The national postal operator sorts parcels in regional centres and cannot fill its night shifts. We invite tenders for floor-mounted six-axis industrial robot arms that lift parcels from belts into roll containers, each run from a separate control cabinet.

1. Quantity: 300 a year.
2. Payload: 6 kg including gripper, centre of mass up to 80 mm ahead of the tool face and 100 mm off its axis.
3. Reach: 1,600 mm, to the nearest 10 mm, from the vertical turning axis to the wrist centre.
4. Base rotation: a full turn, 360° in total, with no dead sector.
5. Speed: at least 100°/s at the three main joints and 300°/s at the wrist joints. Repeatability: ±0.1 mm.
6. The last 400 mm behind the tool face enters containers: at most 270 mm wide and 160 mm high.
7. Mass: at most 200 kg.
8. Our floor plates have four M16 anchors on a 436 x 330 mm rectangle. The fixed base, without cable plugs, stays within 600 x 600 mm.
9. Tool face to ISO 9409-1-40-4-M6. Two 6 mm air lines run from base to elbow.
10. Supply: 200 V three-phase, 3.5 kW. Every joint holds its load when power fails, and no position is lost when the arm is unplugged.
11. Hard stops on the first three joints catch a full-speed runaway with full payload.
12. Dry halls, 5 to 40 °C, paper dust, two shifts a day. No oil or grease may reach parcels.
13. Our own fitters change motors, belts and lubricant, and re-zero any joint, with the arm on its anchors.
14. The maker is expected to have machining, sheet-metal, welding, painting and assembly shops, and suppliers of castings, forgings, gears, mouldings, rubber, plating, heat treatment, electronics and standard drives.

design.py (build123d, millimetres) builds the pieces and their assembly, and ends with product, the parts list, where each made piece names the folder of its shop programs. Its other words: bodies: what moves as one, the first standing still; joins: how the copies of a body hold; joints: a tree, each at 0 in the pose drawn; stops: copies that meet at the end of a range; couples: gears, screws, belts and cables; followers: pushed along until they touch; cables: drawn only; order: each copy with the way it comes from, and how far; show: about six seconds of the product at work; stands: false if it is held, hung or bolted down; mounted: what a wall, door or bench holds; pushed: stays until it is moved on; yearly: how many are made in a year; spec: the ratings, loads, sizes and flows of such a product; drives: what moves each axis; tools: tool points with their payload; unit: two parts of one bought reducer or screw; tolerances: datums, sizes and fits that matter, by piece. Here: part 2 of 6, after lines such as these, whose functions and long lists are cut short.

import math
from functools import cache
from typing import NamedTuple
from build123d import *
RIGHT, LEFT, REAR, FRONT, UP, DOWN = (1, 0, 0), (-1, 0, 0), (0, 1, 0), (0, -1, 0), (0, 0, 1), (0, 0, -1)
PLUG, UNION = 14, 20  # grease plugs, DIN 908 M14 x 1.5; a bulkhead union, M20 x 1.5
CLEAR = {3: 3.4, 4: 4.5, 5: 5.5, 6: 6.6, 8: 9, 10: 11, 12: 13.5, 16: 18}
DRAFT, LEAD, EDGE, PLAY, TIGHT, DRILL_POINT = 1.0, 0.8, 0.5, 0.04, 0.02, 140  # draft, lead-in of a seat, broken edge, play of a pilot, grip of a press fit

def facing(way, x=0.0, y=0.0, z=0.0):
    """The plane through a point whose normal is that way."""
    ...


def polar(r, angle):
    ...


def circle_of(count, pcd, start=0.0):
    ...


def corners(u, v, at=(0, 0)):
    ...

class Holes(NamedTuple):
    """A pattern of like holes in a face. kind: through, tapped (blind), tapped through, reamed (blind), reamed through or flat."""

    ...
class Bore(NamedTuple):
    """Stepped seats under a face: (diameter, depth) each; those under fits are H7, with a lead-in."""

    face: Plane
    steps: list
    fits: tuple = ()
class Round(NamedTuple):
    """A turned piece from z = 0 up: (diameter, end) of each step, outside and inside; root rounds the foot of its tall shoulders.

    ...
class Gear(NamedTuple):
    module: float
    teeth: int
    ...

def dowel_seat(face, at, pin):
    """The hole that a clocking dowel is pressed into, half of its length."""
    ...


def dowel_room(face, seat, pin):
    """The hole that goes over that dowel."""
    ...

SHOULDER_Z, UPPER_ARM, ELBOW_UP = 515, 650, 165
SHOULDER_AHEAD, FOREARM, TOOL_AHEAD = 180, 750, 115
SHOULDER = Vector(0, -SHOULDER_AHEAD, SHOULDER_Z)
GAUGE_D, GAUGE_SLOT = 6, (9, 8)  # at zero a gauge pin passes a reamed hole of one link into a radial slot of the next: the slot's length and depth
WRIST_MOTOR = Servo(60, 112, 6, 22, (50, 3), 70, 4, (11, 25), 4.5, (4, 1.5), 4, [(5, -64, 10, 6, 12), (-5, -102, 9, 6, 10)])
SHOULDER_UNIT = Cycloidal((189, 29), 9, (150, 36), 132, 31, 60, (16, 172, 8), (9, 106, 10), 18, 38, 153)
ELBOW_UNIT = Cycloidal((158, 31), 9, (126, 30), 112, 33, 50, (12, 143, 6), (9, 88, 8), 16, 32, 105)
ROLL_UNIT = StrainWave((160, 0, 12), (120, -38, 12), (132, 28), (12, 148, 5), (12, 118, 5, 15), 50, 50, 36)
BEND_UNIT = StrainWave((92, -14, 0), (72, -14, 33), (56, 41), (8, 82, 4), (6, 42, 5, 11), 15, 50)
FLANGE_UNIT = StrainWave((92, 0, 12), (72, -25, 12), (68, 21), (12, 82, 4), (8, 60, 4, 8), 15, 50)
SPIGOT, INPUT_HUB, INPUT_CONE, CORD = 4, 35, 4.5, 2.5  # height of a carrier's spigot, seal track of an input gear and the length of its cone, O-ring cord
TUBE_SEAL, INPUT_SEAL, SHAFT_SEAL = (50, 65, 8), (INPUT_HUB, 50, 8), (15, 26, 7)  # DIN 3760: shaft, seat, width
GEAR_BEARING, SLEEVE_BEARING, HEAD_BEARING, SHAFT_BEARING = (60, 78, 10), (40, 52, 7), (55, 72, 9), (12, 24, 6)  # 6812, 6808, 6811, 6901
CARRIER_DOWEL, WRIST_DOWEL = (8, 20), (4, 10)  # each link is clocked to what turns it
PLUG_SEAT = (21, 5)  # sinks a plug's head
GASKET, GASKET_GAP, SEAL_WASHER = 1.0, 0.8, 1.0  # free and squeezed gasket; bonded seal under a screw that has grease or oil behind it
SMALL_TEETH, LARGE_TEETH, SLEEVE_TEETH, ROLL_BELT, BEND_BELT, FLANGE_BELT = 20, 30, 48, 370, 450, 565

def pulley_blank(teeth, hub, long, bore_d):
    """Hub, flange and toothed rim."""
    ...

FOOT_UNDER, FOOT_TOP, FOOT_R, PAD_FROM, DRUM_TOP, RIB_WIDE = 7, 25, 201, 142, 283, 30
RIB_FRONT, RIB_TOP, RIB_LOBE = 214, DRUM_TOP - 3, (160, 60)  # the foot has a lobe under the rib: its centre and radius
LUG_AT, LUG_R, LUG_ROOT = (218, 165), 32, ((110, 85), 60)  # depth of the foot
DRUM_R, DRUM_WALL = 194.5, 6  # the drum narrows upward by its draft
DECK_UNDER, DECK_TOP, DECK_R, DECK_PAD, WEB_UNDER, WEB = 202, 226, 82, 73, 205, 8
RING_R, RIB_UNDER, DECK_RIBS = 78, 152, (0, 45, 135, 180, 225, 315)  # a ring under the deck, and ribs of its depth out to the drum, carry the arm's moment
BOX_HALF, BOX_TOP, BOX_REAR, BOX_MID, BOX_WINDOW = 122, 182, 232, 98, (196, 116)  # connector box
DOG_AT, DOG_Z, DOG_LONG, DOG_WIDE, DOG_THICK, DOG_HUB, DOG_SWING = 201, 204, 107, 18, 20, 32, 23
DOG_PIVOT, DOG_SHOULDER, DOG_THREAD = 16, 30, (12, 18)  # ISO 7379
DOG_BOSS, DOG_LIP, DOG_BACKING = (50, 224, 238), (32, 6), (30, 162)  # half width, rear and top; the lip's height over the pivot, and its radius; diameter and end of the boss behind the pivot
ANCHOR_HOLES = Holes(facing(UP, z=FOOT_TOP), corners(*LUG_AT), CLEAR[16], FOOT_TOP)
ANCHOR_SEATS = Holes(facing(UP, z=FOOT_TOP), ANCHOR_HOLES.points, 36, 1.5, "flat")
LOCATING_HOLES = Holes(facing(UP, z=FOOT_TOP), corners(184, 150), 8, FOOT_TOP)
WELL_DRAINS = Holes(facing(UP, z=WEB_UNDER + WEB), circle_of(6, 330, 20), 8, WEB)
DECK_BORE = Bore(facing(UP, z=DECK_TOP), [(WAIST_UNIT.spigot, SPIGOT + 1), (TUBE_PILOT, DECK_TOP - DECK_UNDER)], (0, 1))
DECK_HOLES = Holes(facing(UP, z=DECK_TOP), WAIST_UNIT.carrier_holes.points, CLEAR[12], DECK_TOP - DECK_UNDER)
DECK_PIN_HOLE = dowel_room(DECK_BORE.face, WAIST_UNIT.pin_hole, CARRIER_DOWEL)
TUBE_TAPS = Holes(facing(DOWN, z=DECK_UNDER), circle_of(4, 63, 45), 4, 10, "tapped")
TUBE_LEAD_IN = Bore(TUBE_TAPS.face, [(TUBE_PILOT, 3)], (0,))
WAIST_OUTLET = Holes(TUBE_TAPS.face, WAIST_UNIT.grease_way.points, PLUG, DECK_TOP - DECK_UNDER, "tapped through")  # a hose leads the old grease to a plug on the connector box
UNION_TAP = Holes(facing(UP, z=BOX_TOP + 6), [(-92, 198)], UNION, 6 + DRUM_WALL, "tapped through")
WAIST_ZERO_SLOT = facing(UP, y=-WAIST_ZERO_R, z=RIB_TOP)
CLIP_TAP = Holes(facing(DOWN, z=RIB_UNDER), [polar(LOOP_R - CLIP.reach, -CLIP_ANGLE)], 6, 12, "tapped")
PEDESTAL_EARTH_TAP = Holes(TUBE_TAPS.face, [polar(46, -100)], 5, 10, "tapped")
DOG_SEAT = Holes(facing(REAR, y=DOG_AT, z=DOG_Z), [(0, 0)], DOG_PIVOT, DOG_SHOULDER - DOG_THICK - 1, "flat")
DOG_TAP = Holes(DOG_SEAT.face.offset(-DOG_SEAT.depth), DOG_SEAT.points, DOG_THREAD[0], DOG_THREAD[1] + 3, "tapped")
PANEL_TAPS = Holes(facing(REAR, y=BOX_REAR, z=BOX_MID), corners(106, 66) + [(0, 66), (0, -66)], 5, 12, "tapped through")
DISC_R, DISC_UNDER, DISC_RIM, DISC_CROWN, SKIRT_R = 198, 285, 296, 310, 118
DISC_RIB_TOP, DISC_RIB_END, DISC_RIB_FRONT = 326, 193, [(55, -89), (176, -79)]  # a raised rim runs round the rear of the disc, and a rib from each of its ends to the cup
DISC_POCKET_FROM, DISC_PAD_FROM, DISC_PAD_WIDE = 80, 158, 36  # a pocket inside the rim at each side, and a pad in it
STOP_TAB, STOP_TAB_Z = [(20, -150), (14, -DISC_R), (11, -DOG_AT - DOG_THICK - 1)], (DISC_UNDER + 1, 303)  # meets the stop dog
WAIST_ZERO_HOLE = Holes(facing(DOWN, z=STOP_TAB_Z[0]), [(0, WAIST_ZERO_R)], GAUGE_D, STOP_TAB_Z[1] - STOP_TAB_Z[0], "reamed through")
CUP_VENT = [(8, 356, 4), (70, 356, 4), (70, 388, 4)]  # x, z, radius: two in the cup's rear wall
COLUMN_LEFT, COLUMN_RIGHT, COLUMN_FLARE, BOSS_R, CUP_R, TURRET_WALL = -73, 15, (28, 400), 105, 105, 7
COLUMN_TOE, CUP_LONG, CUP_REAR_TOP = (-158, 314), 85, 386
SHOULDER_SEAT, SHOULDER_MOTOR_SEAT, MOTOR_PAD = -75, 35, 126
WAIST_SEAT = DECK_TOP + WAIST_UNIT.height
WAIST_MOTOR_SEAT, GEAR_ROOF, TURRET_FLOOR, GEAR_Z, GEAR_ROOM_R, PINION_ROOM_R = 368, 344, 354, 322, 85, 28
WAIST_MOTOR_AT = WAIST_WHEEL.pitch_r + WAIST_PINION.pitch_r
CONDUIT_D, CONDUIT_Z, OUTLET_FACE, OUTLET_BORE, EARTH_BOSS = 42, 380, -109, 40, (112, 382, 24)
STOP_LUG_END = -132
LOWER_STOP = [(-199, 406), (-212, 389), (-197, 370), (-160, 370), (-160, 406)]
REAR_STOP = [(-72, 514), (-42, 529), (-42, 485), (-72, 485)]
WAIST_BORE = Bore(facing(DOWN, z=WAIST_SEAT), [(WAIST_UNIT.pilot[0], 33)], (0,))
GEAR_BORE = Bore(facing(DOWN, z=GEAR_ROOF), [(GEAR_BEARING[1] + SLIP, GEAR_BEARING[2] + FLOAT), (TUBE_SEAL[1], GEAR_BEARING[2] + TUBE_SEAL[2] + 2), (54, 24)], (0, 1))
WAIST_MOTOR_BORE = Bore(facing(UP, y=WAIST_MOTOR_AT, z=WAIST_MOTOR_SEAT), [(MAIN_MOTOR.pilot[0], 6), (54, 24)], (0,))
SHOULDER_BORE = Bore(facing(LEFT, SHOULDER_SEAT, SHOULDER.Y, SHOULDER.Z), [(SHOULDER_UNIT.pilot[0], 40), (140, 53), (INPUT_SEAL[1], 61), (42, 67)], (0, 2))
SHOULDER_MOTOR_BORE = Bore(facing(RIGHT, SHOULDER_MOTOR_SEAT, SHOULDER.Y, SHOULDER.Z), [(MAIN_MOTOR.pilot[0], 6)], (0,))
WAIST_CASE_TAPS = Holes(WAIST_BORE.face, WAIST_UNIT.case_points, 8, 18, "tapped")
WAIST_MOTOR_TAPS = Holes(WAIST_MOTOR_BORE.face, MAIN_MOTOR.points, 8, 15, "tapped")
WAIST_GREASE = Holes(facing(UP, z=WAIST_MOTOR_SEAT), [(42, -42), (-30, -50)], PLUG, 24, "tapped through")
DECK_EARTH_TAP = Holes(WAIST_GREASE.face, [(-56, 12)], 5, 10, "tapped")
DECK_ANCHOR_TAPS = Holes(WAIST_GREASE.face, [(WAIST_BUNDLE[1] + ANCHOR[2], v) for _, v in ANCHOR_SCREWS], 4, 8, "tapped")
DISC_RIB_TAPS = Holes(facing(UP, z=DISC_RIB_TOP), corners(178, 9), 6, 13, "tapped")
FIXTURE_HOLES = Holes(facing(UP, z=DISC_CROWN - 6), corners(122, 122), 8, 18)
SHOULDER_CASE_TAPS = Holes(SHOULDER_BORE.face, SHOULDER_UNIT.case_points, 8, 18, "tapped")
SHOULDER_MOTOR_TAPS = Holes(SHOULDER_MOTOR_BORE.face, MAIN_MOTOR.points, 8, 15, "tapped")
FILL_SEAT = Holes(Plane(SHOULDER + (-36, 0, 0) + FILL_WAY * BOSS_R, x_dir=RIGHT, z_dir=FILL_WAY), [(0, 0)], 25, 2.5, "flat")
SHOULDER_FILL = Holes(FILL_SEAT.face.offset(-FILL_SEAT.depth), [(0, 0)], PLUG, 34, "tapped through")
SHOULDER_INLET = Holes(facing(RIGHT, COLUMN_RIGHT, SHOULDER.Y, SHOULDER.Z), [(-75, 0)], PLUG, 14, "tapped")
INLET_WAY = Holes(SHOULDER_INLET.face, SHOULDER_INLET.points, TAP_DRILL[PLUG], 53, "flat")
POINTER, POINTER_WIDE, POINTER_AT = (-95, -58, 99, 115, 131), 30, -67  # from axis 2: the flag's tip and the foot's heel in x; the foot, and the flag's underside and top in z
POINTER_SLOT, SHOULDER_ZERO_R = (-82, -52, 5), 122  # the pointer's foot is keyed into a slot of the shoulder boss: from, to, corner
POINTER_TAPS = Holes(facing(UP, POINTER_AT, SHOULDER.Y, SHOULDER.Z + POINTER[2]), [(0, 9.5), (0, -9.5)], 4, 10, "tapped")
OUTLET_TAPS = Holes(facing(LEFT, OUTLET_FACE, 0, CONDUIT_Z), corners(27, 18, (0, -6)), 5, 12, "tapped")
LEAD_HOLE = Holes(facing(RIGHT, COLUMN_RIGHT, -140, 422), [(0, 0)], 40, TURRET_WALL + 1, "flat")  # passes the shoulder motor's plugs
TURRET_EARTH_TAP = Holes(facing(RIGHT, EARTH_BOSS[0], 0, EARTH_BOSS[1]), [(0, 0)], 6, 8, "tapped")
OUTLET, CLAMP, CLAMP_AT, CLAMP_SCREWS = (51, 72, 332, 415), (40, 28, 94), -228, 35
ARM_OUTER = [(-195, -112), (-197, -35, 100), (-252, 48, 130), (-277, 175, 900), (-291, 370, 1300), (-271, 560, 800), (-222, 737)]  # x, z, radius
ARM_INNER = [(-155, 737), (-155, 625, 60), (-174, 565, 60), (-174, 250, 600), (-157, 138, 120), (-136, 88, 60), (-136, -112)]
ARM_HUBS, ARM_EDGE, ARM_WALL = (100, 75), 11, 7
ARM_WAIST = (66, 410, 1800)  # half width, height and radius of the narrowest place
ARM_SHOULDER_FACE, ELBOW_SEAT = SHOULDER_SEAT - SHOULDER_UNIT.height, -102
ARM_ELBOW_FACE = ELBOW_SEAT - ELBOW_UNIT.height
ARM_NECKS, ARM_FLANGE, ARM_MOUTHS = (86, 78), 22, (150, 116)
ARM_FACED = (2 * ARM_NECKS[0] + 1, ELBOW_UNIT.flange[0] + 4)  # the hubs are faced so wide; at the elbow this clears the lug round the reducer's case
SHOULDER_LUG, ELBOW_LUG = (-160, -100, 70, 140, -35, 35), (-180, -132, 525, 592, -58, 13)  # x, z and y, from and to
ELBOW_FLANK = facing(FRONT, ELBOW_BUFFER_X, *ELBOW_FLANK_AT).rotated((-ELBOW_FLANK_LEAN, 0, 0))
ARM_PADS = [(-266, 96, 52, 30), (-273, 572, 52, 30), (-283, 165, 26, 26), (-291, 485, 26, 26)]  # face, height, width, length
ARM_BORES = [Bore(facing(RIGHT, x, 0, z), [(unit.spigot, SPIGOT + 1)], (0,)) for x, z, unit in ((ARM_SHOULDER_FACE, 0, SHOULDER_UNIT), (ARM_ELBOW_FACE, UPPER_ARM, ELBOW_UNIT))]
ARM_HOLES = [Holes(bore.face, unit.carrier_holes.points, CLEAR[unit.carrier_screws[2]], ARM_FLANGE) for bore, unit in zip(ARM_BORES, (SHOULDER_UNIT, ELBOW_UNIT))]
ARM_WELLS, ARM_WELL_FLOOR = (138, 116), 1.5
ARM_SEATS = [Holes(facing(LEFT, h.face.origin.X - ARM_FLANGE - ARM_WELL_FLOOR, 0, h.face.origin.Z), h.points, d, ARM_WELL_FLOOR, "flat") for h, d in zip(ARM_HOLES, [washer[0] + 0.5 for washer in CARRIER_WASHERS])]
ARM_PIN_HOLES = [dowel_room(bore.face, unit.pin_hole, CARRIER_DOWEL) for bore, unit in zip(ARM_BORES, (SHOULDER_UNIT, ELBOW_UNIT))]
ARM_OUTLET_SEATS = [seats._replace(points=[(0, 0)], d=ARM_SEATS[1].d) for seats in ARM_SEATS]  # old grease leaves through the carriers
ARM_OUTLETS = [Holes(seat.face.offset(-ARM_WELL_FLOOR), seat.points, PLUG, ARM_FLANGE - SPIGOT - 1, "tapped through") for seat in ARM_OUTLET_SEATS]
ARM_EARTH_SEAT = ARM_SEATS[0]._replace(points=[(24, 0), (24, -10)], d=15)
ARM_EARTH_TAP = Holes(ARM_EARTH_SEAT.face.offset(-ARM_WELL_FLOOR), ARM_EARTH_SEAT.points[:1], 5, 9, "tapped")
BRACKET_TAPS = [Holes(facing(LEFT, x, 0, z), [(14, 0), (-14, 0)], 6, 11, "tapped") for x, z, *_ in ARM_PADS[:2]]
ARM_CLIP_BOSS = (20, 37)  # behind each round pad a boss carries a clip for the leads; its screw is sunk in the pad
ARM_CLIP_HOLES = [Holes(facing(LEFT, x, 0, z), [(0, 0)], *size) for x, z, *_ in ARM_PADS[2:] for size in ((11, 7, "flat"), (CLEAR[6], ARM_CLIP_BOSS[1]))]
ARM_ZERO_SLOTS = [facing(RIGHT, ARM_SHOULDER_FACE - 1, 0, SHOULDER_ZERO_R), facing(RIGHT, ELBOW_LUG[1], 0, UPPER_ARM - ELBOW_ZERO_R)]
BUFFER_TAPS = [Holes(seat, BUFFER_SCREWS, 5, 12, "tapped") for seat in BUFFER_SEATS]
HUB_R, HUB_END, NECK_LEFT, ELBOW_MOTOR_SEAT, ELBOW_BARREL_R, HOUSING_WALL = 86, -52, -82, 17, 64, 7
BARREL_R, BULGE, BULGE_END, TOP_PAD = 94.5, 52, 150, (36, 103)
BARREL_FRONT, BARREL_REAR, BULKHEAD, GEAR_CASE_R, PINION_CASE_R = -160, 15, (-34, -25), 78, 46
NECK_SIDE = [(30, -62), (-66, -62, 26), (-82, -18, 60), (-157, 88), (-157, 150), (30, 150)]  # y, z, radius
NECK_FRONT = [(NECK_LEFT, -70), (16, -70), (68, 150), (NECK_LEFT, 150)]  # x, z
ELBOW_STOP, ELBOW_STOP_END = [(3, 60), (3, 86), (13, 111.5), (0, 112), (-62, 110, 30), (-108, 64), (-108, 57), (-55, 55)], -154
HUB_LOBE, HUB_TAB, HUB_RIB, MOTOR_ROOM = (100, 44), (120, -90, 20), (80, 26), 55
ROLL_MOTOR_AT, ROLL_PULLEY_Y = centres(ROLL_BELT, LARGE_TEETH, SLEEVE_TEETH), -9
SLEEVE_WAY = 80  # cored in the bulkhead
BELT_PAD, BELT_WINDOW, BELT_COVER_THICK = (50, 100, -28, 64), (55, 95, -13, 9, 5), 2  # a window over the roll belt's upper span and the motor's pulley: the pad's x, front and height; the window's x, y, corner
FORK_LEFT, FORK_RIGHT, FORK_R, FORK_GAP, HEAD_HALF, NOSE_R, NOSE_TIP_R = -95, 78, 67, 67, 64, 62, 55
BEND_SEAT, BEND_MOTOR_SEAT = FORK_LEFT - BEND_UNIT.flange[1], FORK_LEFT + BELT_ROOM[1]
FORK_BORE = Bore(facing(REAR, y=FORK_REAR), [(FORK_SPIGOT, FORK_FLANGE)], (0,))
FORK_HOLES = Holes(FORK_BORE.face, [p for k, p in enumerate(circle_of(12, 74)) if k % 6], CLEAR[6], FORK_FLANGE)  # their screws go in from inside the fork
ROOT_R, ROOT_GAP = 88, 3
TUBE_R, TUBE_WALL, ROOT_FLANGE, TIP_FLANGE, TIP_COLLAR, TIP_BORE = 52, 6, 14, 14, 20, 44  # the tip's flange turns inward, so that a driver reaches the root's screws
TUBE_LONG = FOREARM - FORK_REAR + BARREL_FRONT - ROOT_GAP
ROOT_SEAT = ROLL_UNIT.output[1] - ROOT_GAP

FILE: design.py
TUBE_ROOT = [(ROOT_R - 5, 0), (ROOT_R - 6, 1), (ROOT_R - 6, 15.5), (ROLL_UNIT.output[0] / 2 + LEAD, ROOT_SEAT - 4), (ROLL_UNIT.output[0] / 2, ROOT_SEAT - 4 + LEAD), (ROLL_UNIT.output[0] / 2, ROOT_SEAT)]
TUBE_ROOM = [(TUBE_R - 10, ROOT_SEAT), (TUBE_R - 10, 36), (TUBE_R - TUBE_WALL, 52), (TUBE_R - TUBE_WALL, TUBE_LONG - TIP_FLANGE, 5), (TIP_BORE / 2, TUBE_LONG - TIP_FLANGE, 3), (TIP_BORE / 2, TUBE_LONG + SPIGOT)]
ROOT_HOLES = Holes(facing(DOWN, z=ROOT_SEAT), ROLL_UNIT.output_holes.points, CLEAR[5], ROOT_FLANGE)
ROOT_PIN_HOLE = ROLL_UNIT.pin_seat(ROOT_HOLES.face)
TIP_TAPS = Holes(facing(UP, z=TUBE_LONG), FORK_HOLES.points, 6, TIP_FLANGE, "tapped through")
TIP_PIN_HOLE = dowel_seat(TIP_TAPS.face, (47, 0), WRIST_DOWEL)._replace(kind="reamed")
FORK_PIN_HOLE = dowel_room(FORK_BORE.face, TIP_PIN_HOLE, WRIST_DOWEL)

# wrist head
HEAD_OUTPUT, HEAD_WALL, HEAD_BOSS, TRUNNION_SEAT, NOSE_END, FLANGE_SEAT = BEND_SEAT + BEND_UNIT.output[1], 12, 66, 50, 92, 80
HEAD_LEFT_BORE = Bore(facing(LEFT, -HEAD_HALF), [(76, HEAD_HALF + HEAD_OUTPUT - 6), (BEND_UNIT.output[0], HEAD_HALF + HEAD_OUTPUT)], (1,))
HEAD_RIGHT_BORE = Bore(facing(RIGHT, HEAD_BOSS), [(HEAD_BEARING[0], HEAD_BOSS - TRUNNION_SEAT), (35, HEAD_BOSS - TRUNNION_SEAT + HEAD_WALL)], (0,))
NOSE_BORE = Bore(facing(FRONT, y=-NOSE_END), [(93, NOSE_END - FLANGE_SEAT), (FLANGE_UNIT.body[0], 44)], (1,))
HEAD_HOLES = Holes(facing(LEFT, HEAD_OUTPUT), BEND_UNIT.output_holes.points, CLEAR[5], HEAD_WALL)
HEAD_ACCESS = Holes(facing(RIGHT, TRUNNION_SEAT), HEAD_HOLES.points, 10, TRUNNION_SEAT - HEAD_OUTPUT - HEAD_WALL, "flat")
TRUNNION_TAPS = Holes(HEAD_ACCESS.face, circle_of(6, 45), 4, HEAD_WALL, "tapped through")
NOSE_TAPS = Holes(facing(FRONT, y=-FLANGE_SEAT), FLANGE_UNIT.case_points, 4, 10, "tapped")
HEAD_PIN_HOLE = BEND_UNIT.pin_seat(HEAD_HOLES.face)
OIL_SEATS = [Holes(facing(way, z=way[2] * FORK_R), [(0, 0)], *PLUG_SEAT, "flat") for way in (UP, DOWN)]  # the head is the mitre gears' oil bath: fill and drain
OIL_TAPS = [Holes(seat.face.offset(-seat.depth), seat.points, PLUG, 12, "tapped through") for seat in OIL_SEATS]
ZERO_SLOT = (6, 3, 35)  # at zero a gauge key lies in the nose's slot and the tool flange's notch: width, the slot's depth, the notch's centre
PULLEY_FROM = FORK_RIGHT + WRIST_MOTOR.shoulder
TRUNNION_NOSE = SHAFT_SEAL[2] + 1
TRUNNION_FROM = TRUNNION_SEAT - TRUNNION_NOSE
TRUNNION_LONG = PULLEY_FROM - TRUNNION_FROM
TRUNNION = Round([(33, TRUNNION_NOSE), (HEAD_BEARING[0] - 0.02, HEAD_BOSS + HEAD_BEARING[2] + 0.1 - TRUNNION_FROM), (60, TRUNNION_LONG)],
                 [SHAFT_SEAL[1:], (SHAFT_BEARING[1] - TIGHT / 2, TRUNNION_NOSE + SHAFT_BEARING[2]), (21, TRUNNION_LONG - SHAFT_BEARING[2]), (SHAFT_BEARING[1] - TIGHT / 2, TRUNNION_LONG)])
TRUNNION_CORD, TRUNNION_GROOVE = 1.5, (52.6, TRUNNION_NOSE + 6, TRUNNION_NOSE + 8)  # O-ring: the groove's root, from, to
TRUNNION_HOLES = [Holes(facing(UP, z=TRUNNION_LONG), TRUNNION_TAPS.points, *size) for size in ((8, 5 + SEAL_WASHER, "flat"), (CLEAR[4], TRUNNION_LONG - TRUNNION_NOSE))]
TRUNNION_GRIP = TRUNNION_HOLES[1].depth - TRUNNION_HOLES[0].depth
BEARING_SPACER = Round(*[[(d, TRUNNION.inside[2][1] - TRUNNION.inside[1][1])] for d in (15, SHAFT_BEARING[0] + 0.1)])  # as long as the trunnion's land: the pulley's screw clamps the inner rings alone
MITRE, MITRE_BACK, MITRE_HUB, MITRE_BORE, MITRE_KEY, MITRE_SHAFT_END = Gear(1.5, 20, 7, 0.25), 30, 24, 10, (3, 1.2), 12
MITRE_TAP = Holes(facing(RIGHT, MITRE_HUB / 2, 0, MITRE_BACK - 6), [(0, 0)], 4, 7, "tapped through")
SHAFT_FROM = MITRE_SHAFT_END
CROSS_SHAFT = Round([(MITRE_BORE - 0.02, MITRE_BACK - SHAFT_FROM), (SHAFT_SEAL[0], TRUNNION_SEAT - SHAFT_FROM), (SHAFT_BEARING[0] + TIGHT / 2, PULLEY_FROM - SHAFT_FROM), (WRIST_MOTOR.shaft[0] - 0.02, FORK_RIGHT + WRIST_MOTOR.shaft[1] - SHAFT_FROM)],
                    cone=(MITRE_BACK - SHAFT_FROM, 3))
CROSS_SHAFT_TAP = WRIST_MOTOR.end_hole._replace(face=facing(UP, z=CROSS_SHAFT.length))
KEY_LONG = 12
KEYSEATS = [(MITRE_BORE, *MITRE_KEY, 10), (WRIST_MOTOR.shaft[0], *WRIST_MOTOR.key, CROSS_SHAFT.outside[2][1] + 7.5)]  # DIN 6885 A: shaft, width, proud, middle
SMALL_PULLEY, LARGE_PULLEY = [pulley_blank(teeth, 19, long, WRIST_MOTOR.shaft[0]) for teeth, long in ((SMALL_TEETH, 9.5), (LARGE_TEETH, 1))]
BEND_PULLEY_FROM = BEND_MOTOR_SEAT - WRIST_MOTOR.shoulder - SMALL_PULLEY.length + LARGE_PULLEY.length

# tool flange, ISO 9409-1-40-4-M6
TOOL_THICK = TOOL_AHEAD - FLANGE_SEAT - FLANGE_UNIT.output[1]
TOOL_FLANGE = Round([(72, TOOL_THICK - 6), (50 - 0.02, TOOL_THICK)], [(28, 3.5), (18, TOOL_THICK - 6), (25, TOOL_THICK)])
TOOL_TAPS = Holes(facing(UP, z=TOOL_THICK), circle_of(4, 40, 45), 6, TOOL_THICK, "tapped through")
TOOL_PIN = Holes(TOOL_TAPS.face, [(0, 20)], 6, 8, "reamed")
TOOL_HOLES = [Holes(facing(UP, z=TOOL_THICK - 6), FLANGE_UNIT.output_holes.points, *size) for size in ((8, 4.2, "flat"), (CLEAR[4], TOOL_THICK - 6))]
TOOL_CLOCK_HOLE = FLANGE_UNIT.pin_seat(facing(DOWN))


# ------------------------------------------------------------------ sketches and features
def outline(points):
    """A face through (u, v) corners; (u, v, radius) rounds that corner."""
    spots, runs = [Vector(*p[:2]) for p in points], []
    for k, p in enumerate(points):
        here = spots[k]
        if len(p) < 3:
            runs.append([here])
            continue
        a, b = (spots[k - 1] - here).normalized(), (spots[(k + 1) % len(spots)] - here).normalized()
        half = math.acos(a.dot(b)) / 2
        runs.append([here + a * (p[2] / math.tan(half)), here + (a + b).normalized() * (p[2] / math.sin(half) - p[2]), here + b * (p[2] / math.tan(half))])
    edges = []
    for run, after in zip(runs, runs[1:] + runs[:1]):
        if len(run) == 3:
            edges.append(Edge.make_three_point_arc(*run))
        if (run[-1] - after[0]).length > 1e-6:
            edges.append(Edge.make_line(run[-1], after[0]))
    return upward(Face(Wire(edges)))


def upward(face):
    return face if face.normal_at().Z > 0 else -face


def panel(u0, u1, v0, v1, r=0.0):
    return outline([(*p, r) if r else p for p in ((u0, v0), (u1, v0), (u1, v1), (u0, v1))])


def centred(wide, high, r=0.0, at=(0, 0)):
    return panel(at[0] - wide / 2, at[0] + wide / 2, at[1] - high / 2, at[1] + high / 2, r)


def disc(d, at=(0, 0)):
    return Face(Wire.make_circle(d / 2, Plane((*at, 0))))


def wrap(a, ra, b, rb):
    """The face inside a band that is drawn round two circles."""
    a, b = Vector(*a), Vector(*b)
    along = math.degrees(math.atan2(b.Y - a.Y, b.X - a.X))
    spread = math.degrees(math.acos((ra - rb) / (b - a).length))
    first, second = [a + polar(ra, along + t) for t in (spread, 180, -spread)], [b + polar(rb, along + t) for t in (-spread, 0, spread)]
    return upward(Face(Wire([Edge.make_three_point_arc(*first), Edge.make_line(first[2], second[0]), Edge.make_three_point_arc(*second), Edge.make_line(second[2], first[0])])))


def tangent(centre, r, point, side):
    """Where a line from the point touches the circle."""
    du, dv = point[0] - centre[0], point[1] - centre[1]
    u, v = polar(r, math.degrees(math.atan2(dv, du) + side * math.acos(r / math.hypot(du, dv))))
    return centre[0] + u, centre[1] + v


def blended(faces, r):
    """The faces as one, with the corners where they meet rounded."""
    whole = faces[0].fuse(*faces[1:]).clean().faces()[0]
    kinks = []
    for vertex in whole.vertices():
        ways = [e.tangent_at(Vector(vertex)) for e in whole.edges() if any((Vector(v) - Vector(vertex)).length < 1e-5 for v in e.vertices())]
        kinks += [vertex] * (len(ways) == 2 and abs(ways[0].dot(ways[1])) < 0.999)
    return upward(whole.fillet_2d(r, kinks))


def prism(sketch, plane, start, end, taper=0.0, mode=Mode.ADD):
    """Extrudes the sketch from start to end along the plane's normal; its sides lean in by the taper."""
    way = plane.z_dir * math.copysign(1, end - start)
    solid = extrude(plane.offset(start) * sketch, amount=abs(end - start), dir=way, mode=Mode.PRIVATE).solid()
    if taper:
        sides = [f for f in solid.faces() if abs(f.normal_at().dot(way)) < 0.5]
        solid = solid.draft(sides, Plane(plane.offset(start).origin, z_dir=way), taper)
    if mode != Mode.PRIVATE:
        add(solid, mode=mode)
    return solid


def drafted(sketch, plane, behind, ahead, mode=Mode.ADD):
    """Extrudes the sketch to both sides of the parting, with draft."""
    both = prism(sketch, plane, 0, ahead, DRAFT, Mode.PRIVATE).fuse(prism(sketch, plane, 0, behind, DRAFT, Mode.PRIVATE))
    if mode != Mode.PRIVATE:
        add(both, mode=mode)
    return both


def spun(points, plane=Plane.XY, mode=Mode.ADD):
    """Revolves (r, z) corners about the plane's normal."""
    return revolve(Plane(plane.origin, plane.x_dir, -plane.y_dir) * outline(points), Axis(plane.origin, plane.z_dir), mode=mode)


def ring(outer, inner, start, end, plane=Plane.XY, mode=Mode.ADD):
    return spun([(inner / 2, start), (outer / 2, start), (outer / 2, end), (inner / 2, end)], plane, mode)


def drill(*patterns):
    for holes in patterns:
        r, (d, deep) = holes.d / 2, holes.drilled
        points = [(0, 0.5), (r, 0.5), (r, -holes.depth)]
        if holes.kind in ("tapped", "reamed"):
            points += [(d / 2, -holes.depth), (d / 2, -deep), (0, -deep - d / 2 / math.tan(math.radians(DRILL_POINT / 2)))]
        else:
            points += [(0, -holes.depth)]
        cutter = spun(points, mode=Mode.PRIVATE)
        add([place * cutter for place in holes.places()], mode=Mode.SUBTRACT)


def bore(*bores):
    for seat in bores:
        points, top = [(0, 0)], 0
        for k, (d, depth) in enumerate(seat.steps):
            points += [(d / 2 + LEAD, -top), (d / 2, -top - LEAD)] if k in seat.fits else [(d / 2, -top)]
            points, top = points + [(d / 2, -depth)], depth
        spun(points + [(0, -top)], seat.face, Mode.SUBTRACT)


def flanks(gear):
    """One involute flank, 20 degrees, as (radius, angle from the tooth's middle), from root to tip."""
    m, r, pressure = gear.module, gear.pitch_r, math.radians(20)
    base, root, involute = r * math.cos(pressure), r - 1.25 * m, lambda a: math.tan(a) - a
    half = (math.pi * m / 2 - gear.backlash) / (2 * r) + involute(pressure)
    start = max(base, root)
    radii = [start + (r + m - start) * (k / 4) ** 1.5 for k in range(5)]
    return [(root, math.degrees(half))] * (root < base) + [(q, math.degrees(half - involute(math.acos(base / q)))) for q in radii]


def toothed(gear):
    """A spur gear's outline, with a tooth on +x."""
    flank, edges = flanks(gear), []
    for k in range(gear.teeth):
        at, step = 360 * k / gear.teeth, 360 / gear.teeth
        rise, fall = [polar(r, at - a) for r, a in flank], [polar(r, at + a) for r, a in flank]
        for side in (rise, fall):
            edges += [Edge.make_line(*side[:2])] * (len(side) > 5) + [Edge.make_spline(side[-5:])]
        edges.append(Edge.make_three_point_arc(rise[-1], polar(flank[-1][0] + 0.1, at), fall[-1]))
        edges.append(Edge.make_three_point_arc(fall[0], polar(flank[0][0], at + step / 2), polar(flank[0][0], at + step - flank[0][1])))
    return upward(Face(Wire(edges)))


def keyway(shaft_d, key, start, end):
    """DIN 6885: a hub's keyway on +x, 0.3 deeper than the key stands."""
    prism(panel(0, shaft_d / 2 + key[1] + 0.3, -key[0] / 2, key[0] / 2), Plane.XY, start, end, mode=Mode.SUBTRACT)


def oval(y, left, right, high, fullness):
    """A section of the forearm across y: 2 is an ellipse, 5 nearly square; both halves lean in by twice the draft."""
    middle, half, lean, edges = (left + right) / 2, (right - left) / 2, high * math.tan(math.radians(2 * DRAFT)), []
    for way in (1, -1):
        points = []
        for k in range(13):
            c, s = polar(1, 15 * k)
            reach = (abs(c) ** fullness + abs(s) ** fullness) ** (-1 / fullness)
            points.append((middle + (half - lean * s * reach) * c * reach, y, way * high * s * reach * (0 < k < 12)))
        ends = [Vector(-lean, 0, s * way * high) * math.radians(15) for s in (1, -1)]
        edges.append(Edge.make_spline(points, ends, parameters=list(range(13)), scale=False))
    return Face(Wire(edges))


def creases(shape, keep):
    """The edges of a solid at which two faces meet at an angle, and whose middle passes the test."""
    found = []
    for edge in shape.edges():
        faces, at = [f for f in shape.faces() if any(edge.is_same(e) for e in f.edges())], edge.position_at(0.5)
        found += [edge] * (len(faces) == 2 and keep(at) and faces[0].normal_at(at).dot(faces[1].normal_at(at)) < 0.9)
    return found


SIDE_VIEW, FRONT_VIEW, END_VIEW = Plane.YZ, Plane.XZ, facing(REAR)  # (y, z) along +x; (x, z) along -y; (x, -z) along +y


# ------------------------------------------------------------------ pedestal
def drum_r(z):
    return DRUM_R - (z - FOOT_TOP) * math.tan(math.radians(DRAFT))


def lug_outline(sx, sy):
    return wrap((sx * LUG_ROOT[0][0], sy * LUG_ROOT[0][1]), LUG_ROOT[1], (sx * LUG_AT[0], sy * LUG_AT[1]), LUG_R)


def pad_outline(sx, sy):
    return upward((lug_outline(sx, sy) & panel(*sorted((sx * PAD_FROM, sx * 300)), -300, 300)).faces()[0].cut(disc(2 * (DRUM_R - DRUM_WALL + 2))).faces().sort_by(SortBy.AREA)[-1])


def foot_outline():
    return blended([disc(2 * FOOT_R), disc(2 * RIB_LOBE[1], (0, -RIB_LOBE[0])), *[lug_outline(*s) for s in corners(1, 1)]], 30)


def rib_outline():
    return panel(-RIB_WIDE / 2 - 2, RIB_WIDE / 2 + 2, -RIB_FRONT, -170)


def connector_box():
    """The box at the rear, drawn on past its face."""
    box = prism(panel(-BOX_HALF, BOX_HALF, 120, BOX_REAR + 20), Plane.XY, FOOT_UNDER, BOX_TOP, DRAFT, Mode.PRIVATE)
    return box.fillet(10, box.edges().group_by(Axis.Z)[-1].filter_by(Axis.Y))


@cache
def pedestal_skin():
    web_top, well_r = WEB_UNDER + WEB, drum_r(DRUM_TOP) - DRUM_WALL + 0.5
    with BuildPart() as skin:
        prism(foot_outline(), Plane.XY, FOOT_UNDER, FOOT_TOP, DRAFT)
        fillet(skin.faces().sort_by(Axis.Z)[-1].edges(), 2)
        for s in corners(1, 1):
            prism(pad_outline(*s), Plane.XY, FOOT_UNDER, 0)
        spun([(0, FOOT_UNDER), (DRUM_R + 3.5, FOOT_UNDER), (DRUM_R + 3.5, FOOT_TOP), (DRUM_R, FOOT_TOP, 3), (drum_r(DRUM_TOP), DRUM_TOP, 2), (well_r, DRUM_TOP, 2),
              (well_r - 1.5, web_top, 8), (DECK_R + 6, web_top, 5), (DECK_R, DECK_TOP), (0, DECK_TOP)])
        rib = prism(rib_outline(), Plane.XY, FOOT_UNDER, RIB_TOP, 0.8 * DRAFT, Mode.PRIVATE)
        add(rib - Solid.make_cylinder(well_r + 2, DRUM_TOP))
        add(connector_box().split(END_VIEW.offset(BOX_REAR), Keep.BOTTOM))
        boss = prism(panel(-DOG_BOSS[0], DOG_BOSS[0], DOG_BACKING[1], DOG_BOSS[1], 4), Plane.XY, BOX_TOP - 2, DOG_BOSS[2], DRAFT, Mode.PRIVATE)
        add(boss - Solid.make_cylinder(well_r + 2, DRUM_TOP))
        prism(disc(DOG_BACKING[0]), DOG_SEAT.face, DOG_BACKING[1] - DOG_AT, 0)
        prism(disc(UNION + 12, UNION_TAP.points[0]), UNION_TAP.face, 0, 1 - UNION_TAP.depth, -2 * DRAFT)
    return skin.part


@cache
def pedestal_room():
    with BuildPart() as room:
        spun([(0, -2), (drum_r(0) - DRUM_WALL, -2), (drum_r(WEB_UNDER) - DRUM_WALL, WEB_UNDER, 10), (DECK_PAD + 2, WEB_UNDER), (DECK_PAD, DECK_UNDER), (0, DECK_UNDER)])
        prism(panel(-RIB_WIDE / 2 + DRUM_WALL, RIB_WIDE / 2 - DRUM_WALL, DRUM_WALL + 3 - RIB_FRONT, -170, 4), Plane.XY, -2, WEB_UNDER - 10)
        spun([(RING_R, WEB_UNDER + 1), (RING_R, RIB_UNDER, 2), (RING_R + WEB, RIB_UNDER), (RING_R + WEB, WEB_UNDER, 5), (RING_R + 2 * WEB, WEB_UNDER), (RING_R + 2 * WEB, WEB_UNDER + 1)], mode=Mode.SUBTRACT)
        for angle in DECK_RIBS:
            prism(panel(RING_R + WEB / 2, DRUM_R, RIB_UNDER, WEB_UNDER + 1), Plane.XZ.rotated((0, 0, angle)), -WEB / 2, WEB / 2, mode=Mode.SUBTRACT)
        prism(disc(18, CLIP_TAP.points[0]), CLIP_TAP.face, 0, RIB_UNDER - WEB_UNDER - 1, mode=Mode.SUBTRACT)
        prism(panel(-BOX_HALF + DRUM_WALL + 2, BOX_HALF - DRUM_WALL - 2, -BOX_TOP + DRUM_WALL, -FOOT_UNDER - DRUM_WALL, 6), END_VIEW, 130, BOX_REAR - PANEL_TAPS.depth)
        prism(centred(*BOX_WINDOW, 10), PANEL_TAPS.face, -20, 1)
        prism(disc(DOG_BACKING[0]), DOG_SEAT.face, DOG_BACKING[1] - DOG_AT, 0, mode=Mode.SUBTRACT)
    return room.part


def dog_pocket():
    """Round the dog's hub, with a flank for it to lean on at each side; it is open upward, toward -v."""
    (high, r), foot, lean = DOG_LIP, DOG_WIDE / 2 / math.cos(math.radians(DOG_SWING)), math.tan(math.radians(DOG_SWING))
    side = [(DOG_HUB / 2 + 2, DOG_HUB / 2 + 2, 12), (DOG_HUB / 2 + 2, (foot - DOG_HUB / 2 - 2) / lean), (foot + high * lean, -high, r), (DOG_BOSS[0] + 15, -high), (DOG_BOSS[0] + 15, -high - 30)]
    return outline(side + [(-u, *rest) for u, *rest in side[::-1]])


def gauge_slot():
    """Along v."""
    return key_outline(GAUGE_D, GAUGE_SLOT[0])


def make_pedestal():
    with BuildPart() as pedestal:
        add(pedestal_skin())
        add(pedestal_room(), mode=Mode.SUBTRACT)
        prism(dog_pocket(), DOG_SEAT.face, 0, DOG_SHOULDER, mode=Mode.SUBTRACT)
        prism(gauge_slot(), WAIST_ZERO_SLOT, 0, -GAUGE_SLOT[1], mode=Mode.SUBTRACT)
        bore(DECK_BORE, TUBE_LEAD_IN)
        drill(ANCHOR_SEATS, ANCHOR_HOLES, LOCATING_HOLES, WELL_DRAINS, DECK_HOLES, DECK_PIN_HOLE, WAIST_OUTLET, TUBE_TAPS, PEDESTAL_EARTH_TAP, CLIP_TAP, DOG_SEAT, DOG_TAP, UNION_TAP, PANEL_TAPS)
    return pedestal.part


# ------------------------------------------------------------------ turret
def turret_side(wall=0.0):
    """The turret from the side: the shoulder boss, the column under it and the slope of the cup."""
    centre, r = (SHOULDER.Y, SHOULDER.Z), BOSS_R - wall
    toe, tail = (COLUMN_TOE[0] + wall, COLUMN_TOE[1] + wall / 3), (CUP_LONG + CUP_R + 5, CUP_REAR_TOP - wall * 1.2)
    front, top = tangent(centre, r, toe, -1), tangent(centre, r, tail, 1)
    arc = Edge.make_three_point_arc(front, Vector(*centre) + polar(r, 135), top)
    return upward(Face(Wire([arc, *Wire.make_polygon([top, tail, (tail[0], DISC_RIM - 1), (toe[0], DISC_RIM - 1), toe, front], close=False).edges()])))


def cup_plan(wall=0.0):
    return wrap((0, 0), CUP_R - wall, (0, CUP_LONG), CUP_R - wall)


def rim_plan(inset=0.0):
    """What the raised rim and the two front ribs enclose."""
    (x0, y0), (x1, y1) = DISC_RIB_FRONT
    on_rib = lambda x: (x, y0 + inset + (abs(x) - x0) * (y1 - y0) / (x1 - x0))
    return upward((disc(2 * (DISC_RIB_END - inset)) & outline([on_rib(-DISC_R), on_rib(0), on_rib(DISC_R), (DISC_R, DISC_R), (-DISC_R, DISC_R)])).faces()[0])


def disc_pad(way):
    return panel(*sorted((way * DISC_PAD_FROM, way * (DISC_RIB_END - 2))), -DISC_PAD_WIDE / 2, DISC_PAD_WIDE / 2, 4)


def disc_ribs():
    """Rim, ribs and pads round the two pockets of the disc."""
    pockets = rim_plan(TURRET_WALL).cut(cup_plan(2), disc_pad(1), disc_pad(-1), centred(2 * DISC_POCKET_FROM, 2 * DISC_R))
    return upward(rim_plan().cut(*pockets.faces()).faces()[0])


@cache
def turret_skin():
    left_face, right_face = facing(LEFT, 0, SHOULDER.Y, SHOULDER.Z), facing(RIGHT, 0, SHOULDER.Y, SHOULDER.Z)
    with BuildPart() as skin:
        prism(blended([cup_plan(), panel(COLUMN_LEFT, COLUMN_RIGHT, -330, 0)], 10), Plane.XY, DISC_RIM - 3, SHOULDER_Z + 2 * BOSS_R)
        drafted(turret_side(), SIDE_VIEW, -CUP_R - 10, CUP_R + 10, Mode.INTERSECT)
        fillet(creases(skin.part, lambda p: p.Z > DISC_RIM + 1), 3)
        flare = prism(outline([(0, DISC_RIM), (COLUMN_FLARE[0], DISC_RIM), (COLUMN_RIGHT - 1, COLUMN_FLARE[1]), (0, COLUMN_FLARE[1])]), FRONT_VIEW, 90, 260, mode=Mode.PRIVATE)
        add(flare & prism(turret_side(1), SIDE_VIEW, 0, 40, DRAFT, Mode.PRIVATE))
        spun([(0, WAIST_SEAT), (SKIRT_R, WAIST_SEAT), (SKIRT_R, DISC_CROWN - 11, 5), (DISC_R - 14, DISC_RIM - 7), (DISC_R - 12, DISC_UNDER), (DISC_R, DISC_UNDER + 3, 2), (DISC_R, DISC_RIM, 2),
              (CUP_R - 8, DISC_CROWN + 1), (0, DISC_CROWN + 1)])
        prism(disc_ribs(), Plane.XY, DISC_RIM - 3, DISC_RIB_TOP)
        tab = prism(outline(STOP_TAB + [(-x, y) for x, y in STOP_TAB[::-1]]), Plane.XY, *STOP_TAB_Z, mode=Mode.PRIVATE)
        add(tab & drafted(panel(-2 * DISC_R, 0, *STOP_TAB_Z), SIDE_VIEW, -CUP_R, CUP_R, Mode.PRIVATE))
        spun([(0, 0), (SHOULDER_UNIT.flange[0] / 2 + 1.5, 0), (SHOULDER_UNIT.flange[0] / 2, -SHOULDER_SEAT), (0, -SHOULDER_SEAT)], left_face)
        prism(centred(MOTOR_PAD, MOTOR_PAD, 10), right_face, COLUMN_RIGHT - 5, SHOULDER_MOTOR_SEAT, DRAFT)
        prism(outline([(5, 50), (5, BOSS_R - 2), (COLUMN_RIGHT, BOSS_R - 3), (SHOULDER_MOTOR_SEAT - 1, MOTOR_PAD / 2 - 1), (SHOULDER_MOTOR_SEAT - 1, 50)]), Plane(SHOULDER, RIGHT, FRONT), -7, 7)  # gusset
        for stop in (LOWER_STOP, REAR_STOP):
            prism(outline([(*p, 3) for p in stop]), SIDE_VIEW, COLUMN_LEFT + 4, STOP_LUG_END, DRAFT)
        prism(panel(-OUTLET[1] / 2 - 2, OUTLET[1] / 2 + 2, DISC_CROWN - 6, OUTLET[3] + 4, 4), SIDE_VIEW, -85, OUTLET_FACE, DRAFT)
        prism(disc(EARTH_BOSS[2], (0, EARTH_BOSS[1])), SIDE_VIEW, CUP_R - 7, EARTH_BOSS[0], 5 * DRAFT)
    return skin.part

def turret_deck():
    """The raised faces inside the cup: motor pad, bearing boss, and the bosses of grease plugs, earth screw and harness bracket."""
    bosses = [wrap((0, 0), 22, p, 14) for p in WAIST_GREASE.points + DECK_EARTH_TAP.points + [(DECK_ANCHOR_TAPS.points[0][0] + 3, 0)]]
    return blended([centred(MOTOR_PAD, MOTOR_PAD, 20, (0, WAIST_MOTOR_AT)), disc(GEAR_BEARING[1] + 16), *bosses], 3)


@cache
def turret_room():
    """The cup, and the hollow column that opens into it."""
    axis = facing(RIGHT, 0, SHOULDER.Y, SHOULDER.Z)
    with BuildPart() as room:
        prism(turret_side(TURRET_WALL), SIDE_VIEW, COLUMN_LEFT + TURRET_WALL, COLUMN_RIGHT - TURRET_WALL)
        prism(panel(-200, 200, -330, -70), Plane.XY, DISC_CROWN + 8, 700, mode=Mode.INTERSECT)
        ring(2 * (GEAR_ROOM_R + TURRET_WALL + 2), 0, DISC_RIM, TURRET_FLOOR, mode=Mode.SUBTRACT)
        prism(cup_plan(TURRET_WALL), Plane.XY, TURRET_FLOOR, SHOULDER_Z + 95)
        spun([(0, -90), (BOSS_R - 3, -90), (BOSS_R - 3, -48, 4), (84, -40, 6), (80, -14, 6), (52, -14, 4), (52, 40), (0, 40)], axis, Mode.SUBTRACT)
        prism(disc(PLUG + 12, SHOULDER_INLET.points[0]), axis, -40, 20, mode=Mode.SUBTRACT)
        prism(disc(PLUG + 12), SHOULDER_FILL.face, -36, 5, mode=Mode.SUBTRACT)
        prism(panel(REAR_STOP[0][0] - 12, REAR_STOP[1][0] + 8, REAR_STOP[2][1] - 10, REAR_STOP[1][1] + 4, 6), SIDE_VIEW, -CUP_R, COLUMN_LEFT - 3, mode=Mode.SUBTRACT)  # backs the rear stop
        prism(turret_deck(), Plane.XY, TURRET_FLOOR - 1, WAIST_MOTOR_SEAT, mode=Mode.SUBTRACT)
        for p in OUTLET_TAPS.points:
            prism(disc(14, p), OUTLET_TAPS.face, -18, 0, mode=Mode.SUBTRACT)
        prism(disc(OUTLET_BORE), OUTLET_TAPS.face, -22, 1)
        for way in (1, -1):
            vent = prism(outline([(way * x, z, r) for x, z, r in CUP_VENT]), FRONT_VIEW, -CUP_LONG, -DISC_R, mode=Mode.PRIVATE)
            add(vent - prism(cup_plan(TURRET_WALL + 1), Plane.XY, TURRET_FLOOR, SHOULDER_Z, mode=Mode.PRIVATE))
    return room.part


@cache
def gear_room():
    """The waist's gear room, and the pockets behind it."""
    with BuildPart() as room:
        ring(2 * GEAR_ROOM_R, 0, WAIST_SEAT + 20, GEAR_ROOF)
        prism(wrap((0, 0), PINION_ROOM_R + 10, (0, WAIST_MOTOR_AT), PINION_ROOM_R), Plane.XY, GEAR_Z - 18, GEAR_ROOF)
        behind = cup_plan(TURRET_WALL + 2).cut(centred(2 * PINION_ROOM_R + 16, 120, 30, (0, WAIST_MOTOR_AT - 12)), centred(TURRET_WALL + 3, 400)) & panel(-120, 120, 0, 175)
        for r, start in ((SKIRT_R + 3, DISC_UNDER), (GEAR_ROOM_R + 20, DISC_CROWN + 6)):
            for pocket in behind.cut(disc(2 * r)).faces():
                prism(upward(pocket), Plane.XY, start, GEAR_ROOF)
    return room.part


@cache
def shoulder_motor_room():
    with BuildPart() as room:
        spun([(0, 1), (45, 1), (44, -43, 6), (0, -43)], SHOULDER_MOTOR_BORE.face)
    return room.part


def pointer_slot():
    start, end, r = POINTER_SLOT
    return panel(start - POINTER_AT, end - POINTER_AT, -POINTER_WIDE / 2, POINTER_WIDE / 2, r)


def make_turret():
    with BuildPart() as turret:
        add(turret_skin())
        for room in (turret_room(), gear_room(), shoulder_motor_room()):
            add(room, mode=Mode.SUBTRACT)
        prism(pointer_slot(), POINTER_TAPS.face, 0, 10, mode=Mode.SUBTRACT)
        bore(WAIST_BORE, GEAR_BORE, WAIST_MOTOR_BORE, SHOULDER_BORE, SHOULDER_MOTOR_BORE)
        drill(WAIST_CASE_TAPS, WAIST_MOTOR_TAPS, WAIST_GREASE, DECK_EARTH_TAP, DECK_ANCHOR_TAPS, DISC_RIB_TAPS, SHOULDER_CASE_TAPS, SHOULDER_MOTOR_TAPS)
        drill(FILL_SEAT, SHOULDER_FILL, SHOULDER_INLET, INLET_WAY, POINTER_TAPS, OUTLET_TAPS, LEAD_HOLE, TURRET_EARTH_TAP, FIXTURE_HOLES, WAIST_ZERO_HOLE)
    return turret.part


# ------------------------------------------------------------------ upper arm
def arm_side(wall):
    """The arm from the side: two hubs, and a waisted beam between them."""
    (low, high), waist = [r - wall for r in ARM_HUBS], (wall - ARM_WAIST[0], ARM_WAIST[1])
    a, b = tangent((0, 0), low, waist, 1), tangent((0, UPPER_ARM), high, waist, -1)
    flank = [e for e in outline([(0, a[1]), a, (*waist, ARM_WAIST[2]), b, (0, b[1])]).edges() if e.bounding_box().max.X < -1]
    hubs = [Edge.make_three_point_arc(p, tip, (-p[0], p[1])) for p, tip in ((a, (0, -low)), (b, (0, UPPER_ARM + high)))]
    return upward(Face(Wire([*flank, *hubs, *[e.mirror(Plane.YZ) for e in flank]])))


def arm_half(wall, way):
    """The bowed beam on one side of the parting, or with a wall the room inside it."""
    front = [(p[0] + s * wall * 1.05, *p[1:]) for side, s in ((ARM_OUTER, 1), (ARM_INNER, -1)) for p in side]
    with BuildPart() as half:
        prism(outline(front), FRONT_VIEW, 0, way * (ARM_HUBS[0] + 5), 1.2 * DRAFT)
        prism(arm_side(wall), SIDE_VIEW, -320, -100, mode=Mode.INTERSECT)
        fillet(creases(half.part, lambda p: abs(p.Y) > 1), max(ARM_EDGE - wall, 4))
    return half.part


@cache
def arm_skin():
    with BuildPart() as skin:
        add(arm_half(0, 1) + arm_half(0, -1))
        spun([(0, -150), (88, -150), (97, -136), (97, -130), (ARM_NECKS[0], -123), (ARM_NECKS[0], ARM_SHOULDER_FACE - 1), (ARM_NECKS[0] - 1, ARM_SHOULDER_FACE), (0, ARM_SHOULDER_FACE)], facing(RIGHT))
        spun([(0, -182), (58, -182), (68, -162), (ARM_NECKS[1], -152), (ARM_NECKS[1], ARM_ELBOW_FACE - 1), (ARM_NECKS[1] - 1, ARM_ELBOW_FACE), (0, ARM_ELBOW_FACE)], facing(RIGHT, z=UPPER_ARM))
        x0, x1, z0, z1, y0, y1 = SHOULDER_LUG
        drafted(outline([(x0, z0), (ARM_SHOULDER_FACE - 1, z0), (ARM_SHOULDER_FACE - 1, z1 - 13), (x1, z1 - 13), (x1, z1, 3), (x0, z1)]), FRONT_VIEW, -y1, -y0)
        x0, x1, z0, z1, y0, y1 = ELBOW_LUG
        stop = drafted(outline([(x0, z0), (x1, z0, 3), (x1, z1), (x0, z1)]), FRONT_VIEW, -y1, -y0, Mode.PRIVATE)
        add(split(stop, ELBOW_FLANK, Keep.BOTTOM, Mode.PRIVATE))
        for x, z, wide, long in ARM_PADS:
            foot = disc(long + 4) if wide == long else wrap((-(wide - long) / 2 - 2, 0), long / 2 + 1.5, (0, 0), long / 2 + 2.5).fuse(wrap((0, 0), long / 2 + 2.5, ((wide - long) / 2 + 2, 0), long / 2 + 1.5)).clean().faces()[0]
            prism(upward(foot), facing(LEFT, x, 0, z), -18, 0, 6 * DRAFT)
    return skin.part


@cache
def arm_room():
    with BuildPart() as room:
        add(arm_half(ARM_WALL, 1) + arm_half(ARM_WALL, -1))
        for x, z, wide, long in ARM_PADS:
            prism(centred(wide + 4, long, 8), facing(LEFT, x, 0, z), -19, 0, mode=Mode.SUBTRACT)
        for holes in ARM_CLIP_HOLES[1::2]:
            prism(disc(ARM_CLIP_BOSS[0]), holes.face, -ARM_CLIP_BOSS[1], 0, mode=Mode.SUBTRACT)
        ring(2 * ARM_HUBS[1], 0, -182, -140, facing(RIGHT, z=UPPER_ARM), Mode.SUBTRACT)
        for mouth, well, seats in zip(ARM_MOUTHS, ARM_WELLS, ARM_SEATS):
            step = [(well / 2, 28), (mouth / 2, 36)] * (mouth > well)
            spun([(0, 0), (well / 2, 0, 3), *step, (mouth / 2, seats.face.origin.X + 290), (0, seats.face.origin.X + 290)], seats.face)
    return room.part


def make_upper_arm():
    with BuildPart() as arm:
        add(arm_skin())
        add(arm_room(), mode=Mode.SUBTRACT)
        ring(ARM_FACED[1], 0, 0, 10, ARM_BORES[1].face, Mode.SUBTRACT)
        for face in ARM_ZERO_SLOTS:
            prism(gauge_slot(), face, 1, -GAUGE_SLOT[1], mode=Mode.SUBTRACT)
        bore(*ARM_BORES)
        drill(*ARM_SEATS, ARM_EARTH_SEAT, ARM_EARTH_TAP, *ARM_HOLES, *ARM_PIN_HOLES, *ARM_OUTLET_SEATS, *ARM_OUTLETS, *BRACKET_TAPS, *ARM_CLIP_HOLES, *BUFFER_TAPS)
    return arm.part


# ------------------------------------------------------------------ elbow housing
ROLL_AXIS = facing(REAR, z=ELBOW_UP)


def gear_case_outline(inset=0.0):
    return blended([disc(2 * (BARREL_R - inset)), panel(0, BULGE_END - inset, -BULGE + inset, BULGE - inset, 12 - inset)], 12)


def neck_body(wall):
    side = [(p[0] + wall * 1.2 * (p[0] < 0), p[1] + wall * (p[1] < -30), *p[2:]) for p in NECK_SIDE]
    front = [(x - wall * math.copysign(1, x), z) for x, z in NECK_FRONT]
    with BuildPart() as body:
        prism(outline([(side[0][0], side[0][1] - 2), *side[1:]]), SIDE_VIEW, -100, 100)
        prism(outline(front), FRONT_VIEW, 0, 170, DRAFT, Mode.INTERSECT)
        fillet(creases(body.part, lambda p: p.Y < -1 and p.Z < 86), max(8 - wall, 3))
    return body.part


@cache
def housing_skin():
    front_r = BARREL_R + BARREL_FRONT * math.tan(math.radians(DRAFT))
    with BuildPart() as skin:
        drafted(gear_case_outline(), ROLL_AXIS, BULKHEAD[0], BARREL_REAR)
        spun([(0, -20), (BARREL_R - 0.8, -20), (front_r, BARREL_FRONT + 2), (front_r - 2, BARREL_FRONT), (0, BARREL_FRONT)], ROLL_AXIS)
        spun([(0, BULKHEAD[0] + 1), (PINION_CASE_R + 2, BULKHEAD[0] + 1), (PINION_CASE_R - 4, BULKHEAD[0] - 5, 4), (0, BULKHEAD[0] - 5)], facing(REAR, ROLL_MOTOR_AT, 0, ELBOW_UP))
        drafted(panel(-TOP_PAD[0] - 1, TOP_PAD[0] + 1, ELBOW_UP + 70, ELBOW_UP + TOP_PAD[1] + 5, 3), FRONT_VIEW, -BARREL_REAR + 5, 120)
        drafted(panel(BELT_PAD[0], BELT_PAD[1], -BELT_PAD[3] - 2.5, 10 - BULGE, 3), ROLL_AXIS, BELT_PAD[2], BARREL_REAR)
        add(neck_body(0))
        prism(outline([(NECK_LEFT, 20), (37, 20), (68, 150), (NECK_LEFT, 150)]), FRONT_VIEW, 0, -BARREL_REAR + 3, 8 * DRAFT)
        spun([(0, ELBOW_SEAT), (ELBOW_UNIT.flange[0] / 2 + 1, ELBOW_SEAT), (HUB_R, ELBOW_SEAT + 4, 2), (HUB_R, HUB_END, 5), (ELBOW_BARREL_R, HUB_END + 7, 5),
              (ELBOW_BARREL_R, ELBOW_MOTOR_SEAT), (0, ELBOW_MOTOR_SEAT)], facing(RIGHT))
        drafted(panel(ELBOW_SEAT + 3, HUB_END + 2, -HUB_LOBE[0], -60, 4), FRONT_VIEW, -HUB_LOBE[1] / 2, HUB_LOBE[1] / 2)
        drafted(outline([(ELBOW_SEAT + 2, -90), (ELBOW_SEAT + 2, -HUB_TAB[0], 2), (HUB_TAB[1] - 3, -HUB_TAB[0], 2), (HUB_TAB[1] + 2, -90)]), FRONT_VIEW, -HUB_TAB[2] / 2, HUB_TAB[2] / 2)  # zero mark
        drafted(panel(HUB_END - 4, ELBOW_MOTOR_SEAT - 1, -HUB_RIB[0], -50, 3), FRONT_VIEW, -HUB_RIB[1] / 2, HUB_RIB[1] / 2)
        stop = prism(outline(ELBOW_STOP), SIDE_VIEW, ELBOW_STOP_END - 5, -60, mode=Mode.PRIVATE)
        stop &= drafted(panel(ELBOW_STOP_END, -50, 0, 130), FRONT_VIEW, -20, 120, Mode.PRIVATE)
        add(stop.cut(ring(2 * HUB_R - 5, 0, ELBOW_STOP_END - 10, ELBOW_SEAT + 2, facing(RIGHT), Mode.PRIVATE)))
    return skin.part


def elbow_motor_bay():
    return panel(-MOTOR_ROOM, 90, -100, MOTOR_ROOM, 11)


@cache
def housing_room():
    """The dry room behind the roll reducer, and the hollow neck that opens into it."""
    inner = BARREL_R - HOUSING_WALL - 2
    with BuildPart() as room:
        add(neck_body(HOUSING_WALL))
        prism(panel(-100, 100, BULKHEAD[0] - 2, 100), Plane.XY, -100, 200, mode=Mode.SUBTRACT)
        prism(panel(-100, 100, -200, BARREL_FRONT + 22), Plane.XY, -100, 200, mode=Mode.SUBTRACT)
        spun([(0, -110), (HUB_R - 4, -110), (HUB_R - 4, -70), (ELBOW_BARREL_R + 3, -55), (ELBOW_BARREL_R - 2, -10), (ELBOW_BARREL_R - 2, 100), (0, 100)], facing(RIGHT), Mode.SUBTRACT)
        prism(panel(-MOTOR_ROOM - HOUSING_WALL, 90, -100, MOTOR_ROOM + HOUSING_WALL, 14), SIDE_VIEW, ELBOW_MOTOR_SEAT - 20, 90, mode=Mode.SUBTRACT)
        spun([(0, BULKHEAD[1] + 1), (SLEEVE_WAY / 2, BULKHEAD[1] + 1), (SLEEVE_WAY / 2, BULKHEAD[0]), (inner + 1, BULKHEAD[0], 6), (inner, BARREL_FRONT + 22, 6), (0, BARREL_FRONT + 22)], ROLL_AXIS)
        prism(panel(-TOP_PAD[0] + 2, TOP_PAD[0] - 2, ELBOW_UP + 82, ELBOW_UP + 100), FRONT_VIEW, 20, 115, mode=Mode.SUBTRACT)
    return room.part


def roll_gear_outline():
    return blended([disc(2 * GEAR_CASE_R), disc(2 * PINION_CASE_R, (ROLL_MOTOR_AT, 0))], 8)
